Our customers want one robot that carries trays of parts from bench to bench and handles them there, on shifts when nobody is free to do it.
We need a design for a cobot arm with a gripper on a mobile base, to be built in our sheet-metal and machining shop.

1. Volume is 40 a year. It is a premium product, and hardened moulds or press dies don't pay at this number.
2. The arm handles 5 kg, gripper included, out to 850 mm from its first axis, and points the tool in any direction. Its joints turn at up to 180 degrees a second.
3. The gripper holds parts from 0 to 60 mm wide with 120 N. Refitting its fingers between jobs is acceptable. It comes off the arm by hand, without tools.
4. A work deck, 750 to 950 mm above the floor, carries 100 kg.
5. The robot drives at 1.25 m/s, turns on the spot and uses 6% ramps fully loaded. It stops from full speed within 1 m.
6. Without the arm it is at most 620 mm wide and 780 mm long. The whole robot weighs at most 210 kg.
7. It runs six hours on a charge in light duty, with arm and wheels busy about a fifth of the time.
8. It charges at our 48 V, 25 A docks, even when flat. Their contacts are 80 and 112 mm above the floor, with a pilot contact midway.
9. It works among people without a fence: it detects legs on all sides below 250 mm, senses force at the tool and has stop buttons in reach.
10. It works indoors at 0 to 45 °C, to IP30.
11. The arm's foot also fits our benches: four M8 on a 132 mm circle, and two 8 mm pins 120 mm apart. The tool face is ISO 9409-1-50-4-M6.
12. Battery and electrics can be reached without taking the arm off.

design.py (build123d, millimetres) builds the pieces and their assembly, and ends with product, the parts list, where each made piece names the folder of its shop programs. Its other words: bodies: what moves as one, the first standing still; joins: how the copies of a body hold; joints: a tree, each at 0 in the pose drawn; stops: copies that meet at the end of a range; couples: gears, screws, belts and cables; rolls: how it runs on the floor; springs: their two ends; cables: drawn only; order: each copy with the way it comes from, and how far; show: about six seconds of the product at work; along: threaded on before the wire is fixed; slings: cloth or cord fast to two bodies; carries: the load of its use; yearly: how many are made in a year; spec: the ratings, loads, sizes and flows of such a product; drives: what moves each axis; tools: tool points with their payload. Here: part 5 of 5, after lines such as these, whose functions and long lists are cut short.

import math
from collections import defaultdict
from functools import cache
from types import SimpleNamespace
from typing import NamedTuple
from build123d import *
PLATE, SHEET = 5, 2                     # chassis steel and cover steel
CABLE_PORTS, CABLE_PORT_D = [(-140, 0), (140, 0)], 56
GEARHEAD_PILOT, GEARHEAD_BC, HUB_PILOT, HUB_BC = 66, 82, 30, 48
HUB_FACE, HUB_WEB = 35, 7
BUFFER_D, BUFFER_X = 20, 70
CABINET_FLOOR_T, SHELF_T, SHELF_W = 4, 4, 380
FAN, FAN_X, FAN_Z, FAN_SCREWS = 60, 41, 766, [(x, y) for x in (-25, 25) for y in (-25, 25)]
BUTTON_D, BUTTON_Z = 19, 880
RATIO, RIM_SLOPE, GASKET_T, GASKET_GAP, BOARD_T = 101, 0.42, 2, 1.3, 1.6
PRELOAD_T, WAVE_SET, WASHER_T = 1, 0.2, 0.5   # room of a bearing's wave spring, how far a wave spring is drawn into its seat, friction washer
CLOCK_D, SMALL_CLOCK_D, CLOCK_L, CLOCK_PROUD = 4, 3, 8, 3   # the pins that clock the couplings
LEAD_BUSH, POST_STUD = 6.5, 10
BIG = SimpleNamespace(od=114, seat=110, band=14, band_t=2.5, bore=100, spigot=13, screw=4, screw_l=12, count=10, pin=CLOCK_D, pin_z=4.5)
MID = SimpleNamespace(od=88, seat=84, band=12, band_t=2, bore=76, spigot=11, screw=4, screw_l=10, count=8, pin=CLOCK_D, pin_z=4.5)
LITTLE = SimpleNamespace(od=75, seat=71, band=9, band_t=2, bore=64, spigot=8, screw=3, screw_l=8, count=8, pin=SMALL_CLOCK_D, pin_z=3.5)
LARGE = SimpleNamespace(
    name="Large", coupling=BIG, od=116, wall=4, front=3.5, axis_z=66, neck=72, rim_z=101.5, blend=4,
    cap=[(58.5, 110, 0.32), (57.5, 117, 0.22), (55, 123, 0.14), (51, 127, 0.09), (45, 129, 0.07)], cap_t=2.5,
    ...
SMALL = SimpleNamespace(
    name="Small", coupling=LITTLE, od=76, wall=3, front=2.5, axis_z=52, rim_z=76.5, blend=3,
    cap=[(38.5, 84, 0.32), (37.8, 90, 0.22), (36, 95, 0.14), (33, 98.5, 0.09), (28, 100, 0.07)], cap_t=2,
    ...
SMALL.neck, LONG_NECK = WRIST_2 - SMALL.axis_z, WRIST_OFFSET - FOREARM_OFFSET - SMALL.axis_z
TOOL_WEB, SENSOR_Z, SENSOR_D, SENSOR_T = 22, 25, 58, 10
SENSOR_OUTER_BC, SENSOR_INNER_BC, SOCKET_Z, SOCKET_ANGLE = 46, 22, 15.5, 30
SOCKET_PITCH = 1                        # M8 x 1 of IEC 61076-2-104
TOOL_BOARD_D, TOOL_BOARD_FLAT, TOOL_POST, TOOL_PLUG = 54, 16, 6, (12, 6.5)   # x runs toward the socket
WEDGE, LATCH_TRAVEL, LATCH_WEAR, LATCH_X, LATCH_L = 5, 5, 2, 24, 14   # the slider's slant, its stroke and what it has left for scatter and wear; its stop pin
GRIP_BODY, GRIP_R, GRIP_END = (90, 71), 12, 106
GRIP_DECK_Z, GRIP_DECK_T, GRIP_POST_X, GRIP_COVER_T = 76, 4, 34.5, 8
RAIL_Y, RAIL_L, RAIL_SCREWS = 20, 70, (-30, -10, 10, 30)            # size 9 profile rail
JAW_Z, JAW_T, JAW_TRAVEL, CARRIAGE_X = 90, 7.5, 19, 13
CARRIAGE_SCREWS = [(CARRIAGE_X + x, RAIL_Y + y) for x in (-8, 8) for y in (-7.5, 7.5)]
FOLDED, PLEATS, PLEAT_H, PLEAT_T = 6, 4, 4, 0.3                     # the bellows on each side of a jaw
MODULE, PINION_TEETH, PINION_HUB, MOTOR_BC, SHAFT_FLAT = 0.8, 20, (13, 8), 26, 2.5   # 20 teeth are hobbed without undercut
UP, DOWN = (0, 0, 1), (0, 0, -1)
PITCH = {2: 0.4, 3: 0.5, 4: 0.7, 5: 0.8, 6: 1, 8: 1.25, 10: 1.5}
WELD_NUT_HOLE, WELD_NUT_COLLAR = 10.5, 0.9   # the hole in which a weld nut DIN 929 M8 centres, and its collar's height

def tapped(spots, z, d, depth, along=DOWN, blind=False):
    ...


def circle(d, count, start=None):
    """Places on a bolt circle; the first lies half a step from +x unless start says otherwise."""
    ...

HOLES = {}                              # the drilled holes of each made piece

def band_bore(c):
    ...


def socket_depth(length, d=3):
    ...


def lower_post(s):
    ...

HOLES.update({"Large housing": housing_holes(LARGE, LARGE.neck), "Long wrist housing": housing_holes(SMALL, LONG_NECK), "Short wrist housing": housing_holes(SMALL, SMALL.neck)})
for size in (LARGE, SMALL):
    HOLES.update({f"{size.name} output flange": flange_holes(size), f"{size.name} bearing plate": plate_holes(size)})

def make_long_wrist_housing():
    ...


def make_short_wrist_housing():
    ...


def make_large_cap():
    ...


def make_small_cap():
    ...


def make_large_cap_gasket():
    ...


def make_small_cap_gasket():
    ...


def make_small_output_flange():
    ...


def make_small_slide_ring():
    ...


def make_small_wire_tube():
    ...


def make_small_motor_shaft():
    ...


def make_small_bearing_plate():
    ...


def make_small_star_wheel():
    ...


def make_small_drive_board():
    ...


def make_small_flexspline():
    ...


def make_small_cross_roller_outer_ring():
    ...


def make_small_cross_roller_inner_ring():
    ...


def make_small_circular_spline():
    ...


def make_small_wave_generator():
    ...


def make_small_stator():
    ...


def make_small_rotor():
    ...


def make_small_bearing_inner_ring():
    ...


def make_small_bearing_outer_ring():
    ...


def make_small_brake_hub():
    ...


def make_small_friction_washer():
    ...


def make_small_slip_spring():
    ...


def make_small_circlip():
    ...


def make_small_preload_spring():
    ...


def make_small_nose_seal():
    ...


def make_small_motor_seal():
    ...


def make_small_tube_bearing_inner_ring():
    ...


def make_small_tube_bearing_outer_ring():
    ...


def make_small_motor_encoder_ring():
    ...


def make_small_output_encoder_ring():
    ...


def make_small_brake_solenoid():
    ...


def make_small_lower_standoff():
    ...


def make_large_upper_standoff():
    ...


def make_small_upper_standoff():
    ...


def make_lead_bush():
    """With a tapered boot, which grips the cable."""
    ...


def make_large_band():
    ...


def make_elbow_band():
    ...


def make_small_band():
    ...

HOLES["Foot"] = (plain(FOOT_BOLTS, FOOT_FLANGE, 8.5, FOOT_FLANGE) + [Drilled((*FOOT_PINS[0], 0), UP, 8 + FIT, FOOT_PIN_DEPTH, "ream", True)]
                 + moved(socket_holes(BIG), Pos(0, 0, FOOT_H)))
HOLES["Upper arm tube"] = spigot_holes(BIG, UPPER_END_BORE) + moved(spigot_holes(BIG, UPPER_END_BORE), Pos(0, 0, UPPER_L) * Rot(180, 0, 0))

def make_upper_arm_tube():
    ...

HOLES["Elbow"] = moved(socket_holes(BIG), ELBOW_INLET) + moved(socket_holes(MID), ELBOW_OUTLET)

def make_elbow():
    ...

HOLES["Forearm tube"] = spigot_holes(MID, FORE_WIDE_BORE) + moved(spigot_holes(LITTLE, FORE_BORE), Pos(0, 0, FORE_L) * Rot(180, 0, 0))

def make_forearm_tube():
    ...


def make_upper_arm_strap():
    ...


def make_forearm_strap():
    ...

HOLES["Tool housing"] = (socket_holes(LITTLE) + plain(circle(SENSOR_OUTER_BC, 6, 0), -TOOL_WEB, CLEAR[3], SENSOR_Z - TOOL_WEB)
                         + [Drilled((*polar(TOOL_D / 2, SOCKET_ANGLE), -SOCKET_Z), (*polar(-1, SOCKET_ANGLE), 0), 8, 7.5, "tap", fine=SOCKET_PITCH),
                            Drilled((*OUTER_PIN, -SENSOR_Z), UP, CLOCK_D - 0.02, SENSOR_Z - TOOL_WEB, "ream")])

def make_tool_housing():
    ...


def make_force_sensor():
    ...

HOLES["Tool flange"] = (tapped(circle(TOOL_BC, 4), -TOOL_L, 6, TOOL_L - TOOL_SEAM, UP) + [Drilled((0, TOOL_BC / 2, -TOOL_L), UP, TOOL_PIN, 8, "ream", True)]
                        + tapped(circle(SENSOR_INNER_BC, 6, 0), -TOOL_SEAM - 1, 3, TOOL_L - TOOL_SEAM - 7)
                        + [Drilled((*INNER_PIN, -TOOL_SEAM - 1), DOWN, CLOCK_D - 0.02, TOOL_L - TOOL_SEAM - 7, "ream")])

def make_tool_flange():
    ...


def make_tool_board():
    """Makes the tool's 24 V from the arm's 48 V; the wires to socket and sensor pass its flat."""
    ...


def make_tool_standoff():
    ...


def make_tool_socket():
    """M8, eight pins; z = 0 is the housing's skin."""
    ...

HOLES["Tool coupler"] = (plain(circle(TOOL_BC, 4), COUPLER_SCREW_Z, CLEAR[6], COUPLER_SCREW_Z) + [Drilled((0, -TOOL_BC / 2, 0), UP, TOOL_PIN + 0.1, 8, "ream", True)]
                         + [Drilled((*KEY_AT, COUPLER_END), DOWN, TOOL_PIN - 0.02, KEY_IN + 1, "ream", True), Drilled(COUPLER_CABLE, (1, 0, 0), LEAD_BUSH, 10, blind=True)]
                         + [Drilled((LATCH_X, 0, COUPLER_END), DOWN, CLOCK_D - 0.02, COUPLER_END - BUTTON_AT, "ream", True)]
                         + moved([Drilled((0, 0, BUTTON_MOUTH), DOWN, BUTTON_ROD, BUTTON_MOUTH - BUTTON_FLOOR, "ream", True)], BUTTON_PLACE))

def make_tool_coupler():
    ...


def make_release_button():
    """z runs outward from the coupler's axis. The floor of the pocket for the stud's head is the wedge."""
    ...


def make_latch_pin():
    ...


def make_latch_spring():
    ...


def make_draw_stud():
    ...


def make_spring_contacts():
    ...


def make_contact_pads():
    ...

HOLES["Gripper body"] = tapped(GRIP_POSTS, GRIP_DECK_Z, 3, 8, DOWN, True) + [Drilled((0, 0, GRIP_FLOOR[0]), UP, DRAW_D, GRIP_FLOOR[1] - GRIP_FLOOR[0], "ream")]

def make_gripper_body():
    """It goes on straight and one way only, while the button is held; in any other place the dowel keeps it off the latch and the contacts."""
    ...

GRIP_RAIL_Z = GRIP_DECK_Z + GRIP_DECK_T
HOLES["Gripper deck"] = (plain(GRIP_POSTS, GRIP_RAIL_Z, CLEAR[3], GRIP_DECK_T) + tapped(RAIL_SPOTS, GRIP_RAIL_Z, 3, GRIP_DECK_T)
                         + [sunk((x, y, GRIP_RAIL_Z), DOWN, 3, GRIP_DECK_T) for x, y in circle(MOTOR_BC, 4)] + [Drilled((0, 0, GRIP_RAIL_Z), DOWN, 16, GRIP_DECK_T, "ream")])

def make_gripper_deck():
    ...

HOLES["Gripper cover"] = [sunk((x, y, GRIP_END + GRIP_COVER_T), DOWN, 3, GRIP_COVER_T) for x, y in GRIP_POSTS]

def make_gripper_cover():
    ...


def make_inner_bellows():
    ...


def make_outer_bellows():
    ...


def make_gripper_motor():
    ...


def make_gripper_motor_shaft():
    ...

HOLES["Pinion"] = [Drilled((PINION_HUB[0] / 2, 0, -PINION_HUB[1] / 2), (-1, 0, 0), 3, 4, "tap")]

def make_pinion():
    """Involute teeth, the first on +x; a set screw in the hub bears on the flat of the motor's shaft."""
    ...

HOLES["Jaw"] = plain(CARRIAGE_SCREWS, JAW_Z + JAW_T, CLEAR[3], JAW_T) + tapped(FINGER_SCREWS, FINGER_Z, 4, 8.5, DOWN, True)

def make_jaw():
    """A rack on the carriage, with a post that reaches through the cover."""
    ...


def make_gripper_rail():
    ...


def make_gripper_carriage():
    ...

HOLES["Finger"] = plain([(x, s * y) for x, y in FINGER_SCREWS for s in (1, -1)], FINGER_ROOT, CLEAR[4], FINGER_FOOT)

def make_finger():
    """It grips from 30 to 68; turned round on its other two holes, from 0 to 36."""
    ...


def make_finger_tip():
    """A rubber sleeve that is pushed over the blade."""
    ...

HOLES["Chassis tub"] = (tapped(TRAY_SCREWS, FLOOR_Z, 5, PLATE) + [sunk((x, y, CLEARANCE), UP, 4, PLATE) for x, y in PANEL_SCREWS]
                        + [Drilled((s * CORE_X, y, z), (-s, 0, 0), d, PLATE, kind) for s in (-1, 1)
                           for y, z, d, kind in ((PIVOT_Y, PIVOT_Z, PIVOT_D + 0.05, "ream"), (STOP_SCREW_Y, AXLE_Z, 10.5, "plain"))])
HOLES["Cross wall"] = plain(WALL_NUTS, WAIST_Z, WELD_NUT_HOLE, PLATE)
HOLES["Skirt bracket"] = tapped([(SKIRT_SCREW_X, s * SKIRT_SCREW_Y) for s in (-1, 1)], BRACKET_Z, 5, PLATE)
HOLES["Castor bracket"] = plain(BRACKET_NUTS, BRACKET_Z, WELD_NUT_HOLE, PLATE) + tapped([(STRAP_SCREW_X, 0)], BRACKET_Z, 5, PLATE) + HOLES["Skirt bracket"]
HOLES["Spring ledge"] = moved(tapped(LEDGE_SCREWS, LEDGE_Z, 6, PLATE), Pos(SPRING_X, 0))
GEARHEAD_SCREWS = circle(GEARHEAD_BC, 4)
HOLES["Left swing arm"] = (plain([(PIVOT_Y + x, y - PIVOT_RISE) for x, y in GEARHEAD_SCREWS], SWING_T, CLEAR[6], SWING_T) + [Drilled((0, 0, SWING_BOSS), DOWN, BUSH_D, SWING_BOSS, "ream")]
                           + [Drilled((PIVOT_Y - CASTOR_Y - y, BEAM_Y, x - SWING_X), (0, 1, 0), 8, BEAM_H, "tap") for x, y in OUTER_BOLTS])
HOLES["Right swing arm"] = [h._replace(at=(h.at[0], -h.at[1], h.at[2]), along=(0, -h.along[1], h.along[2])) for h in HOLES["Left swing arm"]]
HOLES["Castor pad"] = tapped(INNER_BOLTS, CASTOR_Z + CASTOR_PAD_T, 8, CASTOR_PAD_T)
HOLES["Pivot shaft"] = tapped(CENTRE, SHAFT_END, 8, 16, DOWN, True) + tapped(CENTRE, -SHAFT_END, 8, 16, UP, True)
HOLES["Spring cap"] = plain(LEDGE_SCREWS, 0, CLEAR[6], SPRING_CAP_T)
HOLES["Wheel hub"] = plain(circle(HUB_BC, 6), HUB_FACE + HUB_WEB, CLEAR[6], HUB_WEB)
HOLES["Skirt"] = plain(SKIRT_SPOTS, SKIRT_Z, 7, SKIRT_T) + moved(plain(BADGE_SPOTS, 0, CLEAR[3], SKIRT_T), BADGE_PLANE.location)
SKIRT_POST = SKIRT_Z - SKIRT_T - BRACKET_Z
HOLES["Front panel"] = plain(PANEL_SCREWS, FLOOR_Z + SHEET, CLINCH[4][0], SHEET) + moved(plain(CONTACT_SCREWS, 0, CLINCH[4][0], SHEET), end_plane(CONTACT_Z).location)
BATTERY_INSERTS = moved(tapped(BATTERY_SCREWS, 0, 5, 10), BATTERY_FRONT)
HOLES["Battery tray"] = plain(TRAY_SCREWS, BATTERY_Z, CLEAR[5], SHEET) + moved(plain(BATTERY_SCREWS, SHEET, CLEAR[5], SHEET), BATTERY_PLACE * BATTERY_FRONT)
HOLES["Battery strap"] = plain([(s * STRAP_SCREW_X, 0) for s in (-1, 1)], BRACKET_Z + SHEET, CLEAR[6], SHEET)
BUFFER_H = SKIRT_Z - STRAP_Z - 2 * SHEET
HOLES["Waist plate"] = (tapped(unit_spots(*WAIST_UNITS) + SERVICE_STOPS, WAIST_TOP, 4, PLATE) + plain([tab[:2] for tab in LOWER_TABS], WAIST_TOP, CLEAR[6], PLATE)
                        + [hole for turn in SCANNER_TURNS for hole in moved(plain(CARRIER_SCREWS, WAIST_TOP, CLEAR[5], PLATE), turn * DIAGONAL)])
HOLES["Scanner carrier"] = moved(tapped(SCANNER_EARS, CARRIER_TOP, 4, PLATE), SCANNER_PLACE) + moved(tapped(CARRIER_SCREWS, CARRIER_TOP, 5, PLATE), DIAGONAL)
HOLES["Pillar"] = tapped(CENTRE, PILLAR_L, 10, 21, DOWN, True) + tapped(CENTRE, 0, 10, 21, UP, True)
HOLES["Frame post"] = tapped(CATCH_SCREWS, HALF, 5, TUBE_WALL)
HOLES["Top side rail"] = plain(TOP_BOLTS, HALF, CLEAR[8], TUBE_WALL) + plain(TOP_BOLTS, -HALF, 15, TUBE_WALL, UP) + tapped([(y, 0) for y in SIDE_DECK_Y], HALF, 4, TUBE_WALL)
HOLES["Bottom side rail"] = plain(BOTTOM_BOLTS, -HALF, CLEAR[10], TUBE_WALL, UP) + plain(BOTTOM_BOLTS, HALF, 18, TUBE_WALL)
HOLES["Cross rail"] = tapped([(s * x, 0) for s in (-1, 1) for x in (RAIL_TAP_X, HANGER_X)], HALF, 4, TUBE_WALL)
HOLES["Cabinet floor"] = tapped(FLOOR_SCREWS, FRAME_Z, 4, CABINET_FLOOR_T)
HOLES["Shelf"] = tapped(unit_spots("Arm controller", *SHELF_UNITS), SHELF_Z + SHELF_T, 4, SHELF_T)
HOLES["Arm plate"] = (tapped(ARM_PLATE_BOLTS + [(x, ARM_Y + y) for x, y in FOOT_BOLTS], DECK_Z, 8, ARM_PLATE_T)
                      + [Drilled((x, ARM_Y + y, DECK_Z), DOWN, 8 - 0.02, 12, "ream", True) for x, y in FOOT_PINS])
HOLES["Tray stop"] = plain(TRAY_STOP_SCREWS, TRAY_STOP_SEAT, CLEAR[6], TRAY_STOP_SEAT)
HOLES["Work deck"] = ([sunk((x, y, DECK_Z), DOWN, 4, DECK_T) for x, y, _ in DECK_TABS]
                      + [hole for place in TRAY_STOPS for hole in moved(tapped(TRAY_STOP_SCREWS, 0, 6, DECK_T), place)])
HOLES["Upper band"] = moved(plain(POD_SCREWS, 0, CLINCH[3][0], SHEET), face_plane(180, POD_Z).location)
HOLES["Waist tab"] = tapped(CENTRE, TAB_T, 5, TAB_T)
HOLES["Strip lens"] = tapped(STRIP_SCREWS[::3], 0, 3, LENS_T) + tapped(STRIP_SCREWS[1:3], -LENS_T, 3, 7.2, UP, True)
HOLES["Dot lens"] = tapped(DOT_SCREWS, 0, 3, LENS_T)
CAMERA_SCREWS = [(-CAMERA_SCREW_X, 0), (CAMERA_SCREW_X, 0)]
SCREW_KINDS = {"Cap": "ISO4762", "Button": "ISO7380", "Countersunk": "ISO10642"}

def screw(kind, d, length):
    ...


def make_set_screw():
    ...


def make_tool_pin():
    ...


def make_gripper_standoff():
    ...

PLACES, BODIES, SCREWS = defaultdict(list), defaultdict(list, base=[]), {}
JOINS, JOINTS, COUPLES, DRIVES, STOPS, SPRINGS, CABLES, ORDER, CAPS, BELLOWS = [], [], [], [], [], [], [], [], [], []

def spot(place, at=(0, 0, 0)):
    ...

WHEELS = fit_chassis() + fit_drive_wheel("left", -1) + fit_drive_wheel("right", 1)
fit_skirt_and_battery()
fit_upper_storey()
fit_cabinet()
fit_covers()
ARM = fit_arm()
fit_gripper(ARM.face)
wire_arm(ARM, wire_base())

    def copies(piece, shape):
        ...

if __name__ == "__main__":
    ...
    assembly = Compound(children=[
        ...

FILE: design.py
        *copies("Large upper standoff", make_large_upper_standoff()),  # Large upper standoff
        *copies("Large cap gasket", make_large_cap_gasket()),  # Large cap gasket
        *copies("Large cap", make_large_cap()),  # Large cap
        *copies("Large band", make_large_band()),  # Large band
        *copies("Upper arm tube", make_upper_arm_tube()),  # Upper arm tube
        *copies("Elbow", make_elbow()),  # Elbow
        *copies("Forearm tube", make_forearm_tube()),  # Forearm tube
        *copies("Elbow band", make_elbow_band()),  # Elbow band
        *copies("Long wrist housing", make_long_wrist_housing()),  # Long wrist housing
        *copies("Small stator", make_small_stator()),  # Small stator
        *copies("Small motor shaft", make_small_motor_shaft()),  # Small motor shaft
        *copies("Small rotor", make_small_rotor()),  # Small rotor
        *copies("Small bearing outer ring", make_small_bearing_outer_ring()),  # Small bearing outer ring
        *copies("Small bearing inner ring", make_small_bearing_inner_ring()),  # Small bearing inner ring
        *copies("Small preload spring", make_small_preload_spring()),  # Small preload spring
        *copies("Small bearing plate", make_small_bearing_plate()),  # Small bearing plate
        *copies("Small lower standoff", make_small_lower_standoff()),  # Small lower standoff
        *copies("Small motor seal", make_small_motor_seal()),  # Small motor seal
        *copies("Small flexspline", make_small_flexspline()),  # Small flexspline
        *copies("Small cross roller outer ring", make_small_cross_roller_outer_ring()),  # Small cross roller outer ring
        *copies("Small cross roller inner ring", make_small_cross_roller_inner_ring()),  # Small cross roller inner ring
        *copies("Small circular spline", make_small_circular_spline()),  # Small circular spline
        *copies("Small wave generator", make_small_wave_generator()),  # Small wave generator
        *copies("Small brake hub", make_small_brake_hub()),  # Small brake hub
        *copies("Small friction washer", make_small_friction_washer()),  # Small friction washer
        *copies("Small star wheel", make_small_star_wheel()),  # Small star wheel
        *copies("Small slip spring", make_small_slip_spring()),  # Small slip spring
        *copies("Small circlip", make_small_circlip()),  # Small circlip
        *copies("Small output flange", make_small_output_flange()),  # Small output flange
        *copies("Small nose seal", make_small_nose_seal()),  # Small nose seal
        *copies("Small wire tube", make_small_wire_tube()),  # Small wire tube
        *copies("Small slide ring", make_small_slide_ring()),  # Small slide ring
        *copies("Small tube bearing outer ring", make_small_tube_bearing_outer_ring()),  # Small tube bearing outer ring
        *copies("Small tube bearing inner ring", make_small_tube_bearing_inner_ring()),  # Small tube bearing inner ring
        *copies("Small brake solenoid", make_small_brake_solenoid()),  # Small brake solenoid
        *copies("Small motor encoder ring", make_small_motor_encoder_ring()),  # Small motor encoder ring
        *copies("Small output encoder ring", make_small_output_encoder_ring()),  # Small output encoder ring
        *copies("Small drive board", make_small_drive_board()),  # Small drive board
        *copies("Small upper standoff", make_small_upper_standoff()),  # Small upper standoff
        *copies("Small cap gasket", make_small_cap_gasket()),  # Small cap gasket
        *copies("Small cap", make_small_cap()),  # Small cap
        *copies("Small band", make_small_band()),  # Small band
        *copies("Short wrist housing", make_short_wrist_housing()),  # Short wrist housing
        *copies("Upper arm strap", make_upper_arm_strap()),  # Upper arm strap
        *copies("Forearm strap", make_forearm_strap()),  # Forearm strap
        *copies("Tool flange", make_tool_flange()),  # Tool flange
        *copies("Force sensor", make_force_sensor()),  # Force sensor
        *copies("Tool housing", make_tool_housing()),  # Tool housing
        *copies("Tool standoff", make_tool_standoff()),  # Tool standoff
        *copies("Tool board", make_tool_board()),  # Tool board
        *copies("Tool socket", make_tool_socket()),  # Tool socket
        *copies("Tool coupler", make_tool_coupler()),  # Tool coupler
        *copies("Tool pin", make_tool_pin()),  # Tool pin
        *copies("Lead bush", make_lead_bush()),  # Lead bush
        *copies("Spring contacts", make_spring_contacts()),  # Spring contacts
        *copies("Latch spring", make_latch_spring()),  # Latch spring
        *copies("Release button", make_release_button()),  # Release button
        *copies("Latch pin", make_latch_pin()),  # Latch pin
        *copies("Gripper deck", make_gripper_deck()),  # Gripper deck
        *copies("Gripper motor", make_gripper_motor()),  # Gripper motor
        *copies("Gripper motor shaft", make_gripper_motor_shaft()),  # Gripper motor shaft

        *copies("Pinion", make_pinion()),  # Pinion
        *copies("Set screw", make_set_screw()),  # Set screw
        *copies("Gripper rail", make_gripper_rail()),  # Gripper rail
        *copies("Gripper carriage", make_gripper_carriage()),  # Gripper carriage
        *copies("Jaw", make_jaw()),  # Jaw
        *copies("Gripper body", make_gripper_body()),  # Gripper body
        *copies("Draw stud", make_draw_stud()),  # Draw stud
        *copies("Contact pads", make_contact_pads()),  # Contact pads
        *copies("Gripper standoff", make_gripper_standoff()),  # Gripper standoff
        *copies("Gripper cover", make_gripper_cover()),  # Gripper cover
        *copies("Inner bellows", make_inner_bellows()),  # Inner bellows
        *copies("Outer bellows", make_outer_bellows()),  # Outer bellows
        *copies("Finger", make_finger()),  # Finger
        *copies("Finger tip", make_finger_tip()),  # Finger tip
        *copies("Button screw M3x6 with nylon locking patch", screw("Button", 3, 6)),  # Button screw M3x6 with nylon locking patch
        *copies("Button screw M3x8 with nylon locking patch", screw("Button", 3, 8)),  # Button screw M3x8 with nylon locking patch
        *copies("Button screw M3x12", screw("Button", 3, 12)),  # Button screw M3x12
        *copies("Button screw M4x6 with thread lock", screw("Button", 4, 6)),  # Button screw M4x6 with thread lock
        *copies("Button screw M4x8 with thread lock", screw("Button", 4, 8)),  # Button screw M4x8 with thread lock
        *copies("Button screw M4x12 with nylon locking patch", screw("Button", 4, 12)),  # Button screw M4x12 with nylon locking patch
        *copies("Button screw M4x16", screw("Button", 4, 16)),  # Button screw M4x16
        *copies("Button screw M5x8 with thread lock", screw("Button", 5, 8)),  # Button screw M5x8 with thread lock
        *copies("Button screw M5x10 with thread lock", screw("Button", 5, 10)),  # Button screw M5x10 with thread lock
        *copies("Button screw M5x12 with nylon locking patch", screw("Button", 5, 12)),  # Button screw M5x12 with nylon locking patch
        *copies("Button screw M8x16 with thread lock", screw("Button", 8, 16)),  # Button screw M8x16 with thread lock
        *copies("Button screw M10x20 with thread lock", screw("Button", 10, 20)),  # Button screw M10x20 with thread lock
        *copies("Cap screw M3x5 with thread lock", screw("Cap", 3, 5)),  # Cap screw M3x5 with thread lock
        *copies("Cap screw M3x6 with thread lock", screw("Cap", 3, 6)),  # Cap screw M3x6 with thread lock
        *copies("Cap screw M3x8 with thread lock", screw("Cap", 3, 8)),  # Cap screw M3x8 with thread lock
        *copies("Cap screw M3x10 with thread lock", screw("Cap", 3, 10)),  # Cap screw M3x10 with thread lock
        *copies("Cap screw M3x16 with thread lock", screw("Cap", 3, 16)),  # Cap screw M3x16 with thread lock
        *copies("Cap screw M3x20 with thread lock", screw("Cap", 3, 20)),  # Cap screw M3x20 with thread lock
        *copies("Cap screw M4x5 with thread lock", screw("Cap", 4, 5)),  # Cap screw M4x5 with thread lock
        *copies("Cap screw M4x12 with thread lock", screw("Cap", 4, 12)),  # Cap screw M4x12 with thread lock
        *copies("Cap screw M4x30 with thread lock", screw("Cap", 4, 30)),  # Cap screw M4x30 with thread lock
        *copies("Cap screw M5x8 with thread lock", screw("Cap", 5, 8)),  # Cap screw M5x8 with thread lock
        *copies("Cap screw M6x16 with thread lock", screw("Cap", 6, 16)),  # Cap screw M6x16 with thread lock
        *copies("Cap screw M6x20 with thread lock", screw("Cap", 6, 20)),  # Cap screw M6x20 with thread lock
        *copies("Cap screw M6x30 with thread lock", screw("Cap", 6, 30)),  # Cap screw M6x30 with thread lock
        *copies("Cap screw M8x12 with thread lock", screw("Cap", 8, 12)),  # Cap screw M8x12 with thread lock
        *copies("Cap screw M8x16 with thread lock", screw("Cap", 8, 16)),  # Cap screw M8x16 with thread lock
        *copies("Cap screw M8x20 with thread lock", screw("Cap", 8, 20)),  # Cap screw M8x20 with thread lock
        *copies("Cap screw M8x25 with thread lock", screw("Cap", 8, 25)),  # Cap screw M8x25 with thread lock
        *copies("Cap screw M8x30 with thread lock", screw("Cap", 8, 30)),  # Cap screw M8x30 with thread lock
        *copies("Cap screw M10x16 with thread lock", screw("Cap", 10, 16)),  # Cap screw M10x16 with thread lock
        *copies("Cap screw M10x35 with thread lock", screw("Cap", 10, 35)),  # Cap screw M10x35 with thread lock
        *copies("Countersunk screw M3x8 with thread lock", screw("Countersunk", 3, 8)),  # Countersunk screw M3x8 with thread lock
        *copies("Countersunk screw M3x12 with nylon locking patch", screw("Countersunk", 3, 12)),  # Countersunk screw M3x12 with nylon locking patch
        *copies("Countersunk screw M4x10 with thread lock", screw("Countersunk", 4, 10)),  # Countersunk screw M4x10 with thread lock
        *copies("Countersunk screw M4x12 with thread lock", screw("Countersunk", 4, 12)),  # Countersunk screw M4x12 with thread lock
        *copies("Countersunk screw M4x25 with thread lock", screw("Countersunk", 4, 25)),  # Countersunk screw M4x25 with thread lock
    ])

# ---------------------------------------------------------------- product
GREY, ARM_GREY, BLUE, BRIGHT = "#47484b paint", "#8b898a paint", "#b3d2e2 plastic", "aluminium"
S235, DC01, AL, AL_SHEET, A356 = "mild steel S235", "steel DC01", "aluminium 6061-T6", "aluminium 5052-H32", "aluminium A356"
PIECES = {}


def threads(holes):
    return [{"male": False, "d": h.d, "pitch": h.pitch, "from": list(h.at), "to": list(Vector(h.at) + Vector(h.along) * h.depth)} for h in holes if h.kind == "tap"]


def stud(d, z0, z1, pitch=None, male=True):
    return [{"male": male, "d": d, "pitch": pitch or PITCH[d], "from": [0, 0, z0], "to": [0, 0, z1]}]


def made(material, finish, *names):
    for name in names:
        PIECES[name] = {"folder": name.lower().replace(" ", "_"), "material": material, "finish": finish}
        if tapped_holes := threads(HOLES.get(name, [])):
            PIECES[name]["threads"] = tapped_holes


def bought(name, what, finish, grams=None, material=None, **more):
    PIECES[name] = {"bought": what, "finish": finish, **({"grams": grams} if grams else {}), **({"material": material} if material else {}), **more}


def bought_standoff(name, length, below, d=3):
    bought(name, f"hexagon standoff M{d} x {length}, female and male {below} long", "zinc steel", material="steel", threads=stud(d, 0, -below) + stud(d, length, length - socket_depth(length, d), male=False))


made(S235, "#26282a paint", "Chassis tub", "Cross wall", "Castor bracket", "Skirt bracket", "Skirt stay", "Spring ledge", "Frame post", "Top side rail", "Bottom side rail", "Cross rail", "Waist plate", "Scanner carrier")
made(S235, "zinc steel", "Castor pad", "Cabinet floor", "Shelf", "Pillar")
made(S235, GREY, "Band tab", "Waist tab")
made(DC01, GREY, "Lower band", "Upper band", "Console", "Well wall", "Service cover", "Battery hatch", "Front panel")
made(DC01, "zinc steel", "Battery tray", "Battery strap", "Pane hanger")
made("steel C45", "blackened steel", "Pivot shaft", "Jaw", "Pinion", "Release button", "Draw stud")
made("spring steel", "steel", "Latch spring")
made("spring steel", "blackened steel", "Wheel spring")
made(AL, BRIGHT, "Left swing arm", "Right swing arm", "Spring cap", "Wheel hub", "Arm plate", "Tray stop", "Foot", "Upper arm tube", "Forearm tube", "Tool housing", "Tool flange", "Gripper body", "Gripper deck", "Finger")
made(AL, "#1c78ac anodised aluminium", "Tool coupler")
made(AL_SHEET, BRIGHT, "Top plate", "Badge")
made(AL_SHEET, GREY, "Work deck")
made(A356, ARM_GREY, "Large housing", "Long wrist housing", "Short wrist housing", "Elbow")
made("ABS", "#47484b plastic", "Skirt")
made("acrylic", "#060608 plastic", "Left side panel", "Right side panel", "Front pane", "Rear pane")
made("acrylic", "#8ff5dc plastic", "Strip lens")
made("acrylic", "#f2f4ff plastic", "Dot lens")
made("PA12", "#2c2c2e plastic", "Gripper cover")
made("PA12", "#55565a plastic", "Port cover", "Camera pod", "Panel catch")
made("rubber NBR", "#2c2c2e rubber", "Finger tip")
made("foam", "#303032 rubber", "Lens tape", "Battery pad")
made("FR4", "white", "Strip board", "Dot board")
made("FR4", "green", "Tool board")
for s, gear, motor, bearing, brake, springs, grams in (
        (LARGE, "size 25", "frameless servo motor 80 x 24, 48 V, 1.6 N m, 4 N m peak", "BEARING 6805", "2 N m", (60, 300, 3), (90, 400, 270, 270, 110, 520, 130, 30)),
        (SMALL, "size 14", "frameless servo motor 48 x 20, 48 V, 0.25 N m, 0.7 N m peak", "BEARING 6803", "0.4 N m", (35, 85, 2.6), (30, 135, 65, 60, 30, 150, 28, 6))):
    n = s.name
    made(AL, BRIGHT, f"{n} output flange", f"{n} bearing plate", f"{n} wire tube")
    made("alloy steel 42CrMo4", "steel", f"{n} motor shaft")
    made("steel C45", "blackened steel", f"{n} star wheel")
    made("steel C45", "steel", f"{n} brake hub")
    made("phosphor bronze", "bronze", f"{n} friction washer")
    made("PA12", BLUE, f"{n} cap")
    made("PTFE", "#5a5a5c plastic", f"{n} slide ring")
    made("foam", "#55585c rubber", f"{n} cap gasket")
    made("FR4", "green", f"{n} drive board")
    reducer = f"strain wave reducer {gear}, {RATIO}:1, hollow shaft, with sealed crossed roller bearing and O-rings"
    for part, mass in zip(("flexspline", "cross roller outer ring", "cross roller inner ring", "circular spline", "wave generator"), grams):
        bought(f"{n} {part}", reducer, "steel", mass, "steel")
    PIECES[f"{n} cross roller inner ring"]["threads"] = threads(tapped(circle(s.out_bc, s.out_n), s.spline_z, s.screw, s.hat_z[0] - 1 - s.spline_z, UP))
    bought(f"{n} stator", motor, "copper", grams[5], "steel")
    bought(f"{n} rotor", motor, "blackened steel", grams[6], "steel")
    bought(f"{n} brake solenoid", f"pin brake {brake}: solenoid 48 V 3 W with sprung, buffered locking pin", "zinc steel", grams[7], "steel")
    bought(f"{n} motor encoder ring", f"magnetic encoder ring {s.encoder[0]} mm on a steel hub, incremental", "blackened steel", material="steel")
    bought(f"{n} output encoder ring", f"magnetic encoder ring {s.encoder[2]} mm, absolute", "blackened steel", material="steel")
    PIECES.update({f"{n} bearing {part} ring": {"bought": bearing} for part in ("inner", "outer")})
    for part in ("inner", "outer"):
        bought(f"{n} tube bearing {part} ring", "ball bearing {} ZZ, {} x {} x {}".format("6803" if s is LARGE else "6701", *s.tube_bearing), "steel", material="steel")
    for name, bore, outer in (("nose", s.cam[0], s.nose_seal), ("motor", s.bearing[0], s.lip)):
        bought(f"{n} {name} seal", f"rotary shaft seal {bore} x {outer} x {s.seal_t}, NBR", "#2c2c2e rubber", material="rubber NBR")
    bought(f"{n} preload spring", f"wave spring for a {s.bearing[1]} mm bearing seat, free height 2.5, {springs[0]} N at {PRELOAD_T}", "steel", material="spring steel", flexible=True)
    bought(f"{n} slip spring", f"wave spring for a {s.hub[0]} mm shaft, free height {springs[2]}, {springs[1]} N at {s.slip_spring[1]}", "steel", material="spring steel", flexible=True)
    bought(f"{n} circlip", f"circlip DIN 471, {s.hub[0]} x {s.clip[1]}", "blackened steel", material="spring steel", flexible=True)
    bought_standoff(f"{n} lower standoff", lower_post(s), POST_STUD)
    bought_standoff(f"{n} upper standoff", s.upper_post, 6)
for name, c in (("Large band", BIG), ("Elbow band", MID), ("Small band", LITTLE)):
    bought(name, f"flat sealing ring {band_bore(c):g} x {c.band} x {c.band_t}, NBR", "#3c3b3d rubber", material="rubber NBR")
for name in ("Upper arm strap", "Forearm strap"):
    bought(name, "hook-and-loop cable strap 13 mm", "#1e1e20 fabric", 4, "fabric")
for name, mass in (("plate", 250), ("fork", 330), ("wheel", 320)):
    bought(f"Castor {name}", "swivel castor 100 x 28, polyurethane, 150 kg, plate 100 x 80", "#3a3a3c rubber" if name == "wheel" else "zinc steel", mass, "steel")
traction = "servo gear motor 48 V 250 W, 15 N m at 160 rpm, planetary gearbox 20:1 with wheel bearings, motor brake 0.5 N m and encoder, IP30"
bought("Traction motor", traction, "black paint", 2600, "aluminium", threads=threads(tapped(GEARHEAD_SCREWS, 0, 6, 10)))
bought("Traction output", traction, "steel", 650, "steel", threads=threads(tapped(circle(HUB_BC, 6), HUB_FACE, 6, 11)))
bought("Tyre", "tyre 150 x 30 x 124, polyurethane on a steel band", "#303032 rubber", 330, "polyurethane")
bought("Pivot bush", "flanged bush 16 x 20 x 16, oiled sintered bronze", "bronze", material="sintered bronze")
bought("Pivot washer", "washer ISO 7093, 8.4 x 24 x 2", "zinc steel", material="steel")
bought("Deck spacer", "round spacer 16 x 5.5 x 8, bare steel", GREY, material="steel")
bought_standoff("Skirt standoff", SKIRT_POST, 8, 5)
bought("Hatch buffer", f"self-adhesive rubber buffer {BUFFER_D} x {BUFFER_H}", "#2c2c2e rubber", material="rubber")
bought("Lead bush", "strain-relief bush for a 4 mm cable in a 6.5 mm hole, PA6", "black plastic", material="PA6")
for name, grip in (("Waist bush", PLATE), ("Cabinet bush", SHELF_T)):
    bought(name, f"snap bush for a {CABLE_PORT_D} mm hole in {grip} mm plate, PA6", "black plastic", material="PA6")
bought("Board spacer", "round spacer 6 x 3.2 x 4, PA6", "white plastic", material="PA6")
bought("Battery", "lithium battery pack 48 V 21 Ah with protection, thermistor, CAN, charge-enable contact and charger socket, IP30", "#25303c plastic", 9500, threads=threads(BATTERY_INSERTS))
bought("Charging contacts", "charging contact block 48 V 40 A, two poles and pilot, IP30 at the back", "#2a2a2a plastic", 180)
bought("Safety scanner", "safety laser scanner 24 V 4 W, 275 degrees", "#15201d plastic", 670)
for name, what, finish, mass in (
        ("Computer", "fanless computer 12 V 60 W", "#303236 paint", 1900), ("Safety PLC", "safety PLC 24 V 6 W", "#e8c020 plastic", 520),
        ("Router", "5G router 12 V 10 W", BRIGHT, 500), ("Inertial unit", "inertial measurement unit, USB 5 V", "#b02020 paint", 40),
        ("Traction drive", "servo drive 48 V 20 A with 24 V logic supply, encoder output, safe torque off and safe brake output", "#303236 paint", 330),
        ("Brake chopper", "brake chopper 48 V with resistor, 600 W for two seconds", "#303236 paint", 260),
        ("Power switch", "latching power switch module 48 V 60 A with button and hold inputs", "#808488 plastic", 220),
        ("Charge contactor", "DC contactor 48 V 40 A with auxiliary contact, coil 24 V with suppressor", "#808488 plastic", 200),
        ("Precharge relay", "precharge relay 48 V with 22 ohm resistor, coil 24 V with suppressor", "#808488 plastic", 80),
        ("Ethernet switch", "Ethernet switch, eight ports, 24 V 3 W", "#303236 paint", 300),
        ("Arm controller", "DC arm controller 48 V 600 W with safety inputs and a safe output for the folded arm", "#b8babc paint", 4300),
        ("Isolator", "two-pole isolator switch 63 A 60 V with main fuse 40 A and charge fuse 32 A", "#d8d8d4 plastic", 260),
        ("Contactor", "safety contactor 32 A, coil 24 V with suppressor", "#808488 plastic", 420),
        ("Converter 24 V", "DC converter 48 V to 24 V 5 A", BRIGHT, 550), ("Converter 12 V", "DC converter 48 V to 12 V 10 A", BRIGHT, 510),
        ("Fuse block", "fuse block 48 V with six branch fuses and return bar", "#9a9c9e plastic", 260)):
    bought(name, what, finish, mass)
bought("Mounting rail", "mounting rail EN 60715, 35 x 7.5 x 370", "zinc steel", material="steel")
bought("Fan", "fan 60 x 25, 24 V 2 W", "#18181a plastic", 60, "PBT", threads=threads(tapped(FAN_SCREWS, 0, 4, 25)))   # the screws form their own threads in its plain holes
bought("Fan guard", "finger guard for a 60 mm fan", "#2e2f31 plastic", 8, "PA6")
for name, what, finish in (("Mode switch", "three-position selector switch", "#221c20"), ("Reset button", "lit push button", "#2f62b0"), ("Start button", "lit push button", "#f08a30"), ("Power button", "lit push button", "#20c090")):
    bought(name, f"{what} 19 mm, 24 V 1 A", finish + " plastic", 25, threads=stud(BUTTON_D, 0, -16, 1))
bought("Button nut", "panel nut M19 x 1", "zinc steel", material="brass", threads=stud(BUTTON_D, 0, 4, 1, False))
bought("Socket nut", "panel nut M12 x 1", "zinc steel", material="brass", threads=stud(12, 0, 4, 1, False))
bought("Service socket", "panel socket M12, X-coded, Ethernet", "steel", 18, "brass", threads=stud(12, 0, -16, 1))
bought("Antenna", "5G and WLAN antenna with M12 stud", "black plastic", 45, threads=stud(12, 0, -12, 1))
bought("Stop button body", "emergency stop button 22 mm, two channels, 24 V", "#f0c030 plastic", 35, threads=stud(22, 0, -14, 1))
bought("Stop button head", "emergency stop button 22 mm, two channels, 24 V", "#b82830 plastic", 10)
bought("Stop button nut", "panel nut M22 x 1", "black plastic", material="PA6", threads=stud(22, 0, 4, 1, False))
bought("Depth camera", "depth camera 90 x 25 x 25, USB 5 V, Type-C socket in its back", "#18181a plastic", 75, threads=threads(tapped(CAMERA_SCREWS, 0, 3, 5, UP)))
bought("Force sensor", "six-axis force and torque sensor 58 x 10, 200 N, 30 N m, five times that as overload, RS-485", BRIGHT, 70, "aluminium", threads=threads(tapped(circle(SENSOR_OUTER_BC, 6, 0), -SENSOR_Z, 3, 7)))
bought("Tool socket", "panel socket M8, eight pins, 24 V", "steel", 6, "brass", threads=stud(8, 0, -8, SOCKET_PITCH))
hand_motor = "flat brushless gear motor 56 x 48, 24 V 36 W, planetary gearbox 19:1, with brake, encoder and driver that takes 1.5 A at most"
bought("Gripper motor", hand_motor, "blackened steel", 340, "aluminium", threads=threads(tapped(circle(MOTOR_BC, 4), GRIP_DECK_Z, 3, 6)))
bought("Spring contacts", "spring-pin connector 13 x 4.4, four poles in line, 24 V 3 A", "black plastic", 0.6, "PBT")
bought("Contact pads", "pad block 13 x 4.4 for a spring-pin connector, four poles in line, 24 V 3 A", "brass", 0.5, "PBT")
for name, shown in (("Inner bellows", "drawn out"), ("Outer bellows", "folded")):
    bought(name, f"pleated way cover 18 wide, {FOLDED} to {FOLDED + JAW_TRAVEL} long, coated fabric, {shown}", "#1e1e20 fabric", material="fabric")
bought("Gripper motor shaft", hand_motor, "steel", 10, "steel")
bought("Gripper rail", "profile rail guide MGN9H, 70 long", "steel", 26, "steel")
bought("Gripper carriage", "profile rail guide MGN9H, 70 long", "steel", 26, "steel", threads=threads(tapped([(x - CARRIAGE_X, y - RAIL_Y) for x, y in CARRIAGE_SCREWS], 10, 3, 3)))
bought_standoff("Gripper standoff", GRIP_END - GRIP_RAIL_Z, POST_STUD)
bought_standoff("Tool standoff", TOOL_POST, 8)
bought("Weld nut", "weld nut DIN 929 M8", "#26282a paint", material="steel", threads=stud(8, -WELD_NUT_COLLAR, 6.5, male=False))
PIECES.update({"Cover magnet": {"bought": "MAGNET 20x5"}, "Catch magnet": {"bought": "MAGNET 10x3"}, "Nut M3": {"bought": "ISO4032 M3"}, "Set screw": {"bought": "ISO4026 M3x4"},
               "Nut M10": {"bought": "ISO4032 M10"}, "Clinch nut M3": {"bought": "CLINCH M3"}, "Clinch nut M4": {"bought": "CLINCH M4"},
               "Foot pin": {"bought": "ISO2338 8x20"}, "Tool pin": {"bought": "ISO2338 6x12"}, "Clocking pin": {"bought": f"ISO2338 {CLOCK_D}x{CLOCK_L}"},
               "Small clocking pin": {"bought": f"ISO2338 {SMALL_CLOCK_D}x{CLOCK_L}"}, "Latch pin": {"bought": f"ISO2338 {CLOCK_D}x{LATCH_L}"}})
PIECES.update({name: {"bought": f"{SCREW_KINDS[kind]} M{d}x{length}"} for name, (kind, d, length) in SCREWS.items()})

product = {
    "name": "Mobile manipulator: six-axis cobot arm with gripper on a differential-drive base",
    "yearly": 40,
    "pieces": PIECES,
    "bodies": dict(BODIES),
    "joins": JOINS,
    "joints": JOINTS,
    "stops": STOPS,
    "couples": COUPLES,
    "springs": SPRINGS,
    "slings": BELLOWS,
    "drives": DRIVES,
    "tools": [{"on": "Tool flange-1", "at": spot(ARM.face), "payload_kg": 5}],   # gripper included, within the reach of 850
    "rolls": {"along": [0, 1, 0], "wheels": WHEELS},
    "cables": CABLES,
    "order": ORDER,
    "carries": [{"on": ["Work deck-1"], "newtons": 1000}],
    "show": [
        {"light": True, "seconds": 0.2},
        {"move": {"roll": 400}, "seconds": 1.0},
        {"move": {"base joint": 80, "shoulder": 45, "elbow": -15, "wrist 1": 30, "wrist 3": -90}, "seconds": 1.4},
        {"move": {"gripper": 125}, "seconds": 0.4},
        {"move": {"base joint": 30, "shoulder": 5, "elbow": -10, "wrist 1": -5, "wrist 2": 45, "wrist 3": 120}, "seconds": 1.2},
        {"move": {"base joint": 0, "shoulder": 15, "elbow": 18, "wrist 1": 33, "wrist 2": 0, "wrist 3": 0}, "seconds": 1.0},
        {"move": {"gripper": 0}, "seconds": 0.4},
        {"move": {"shoulder": 0, "elbow": 0, "wrist 1": 0}, "seconds": 0.8},
        {"move": {"roll": 0}, "seconds": 1.0},
    ],
    # Up to six hours, in light duty: computer 30 W, router, PLC, scanners and switch 22, fans, lamps and coils 13, converters 8, arm at rest 37,
    # and a fifth of the time 150 more for the arm and 125 for driving make 165 W. Without a pause arm and wheels take turns, which takes 260 W at most, for 3.9 hours.
    "spec": {"grams": 182000, "volts": 48, "watts": 165, "run_hours": 6, "ip": 30, "celsius": [0, 45],
             "mates": [["Foot-1", "PCD 132"], ["Tool flange-1", "PCD 50"]]},
}
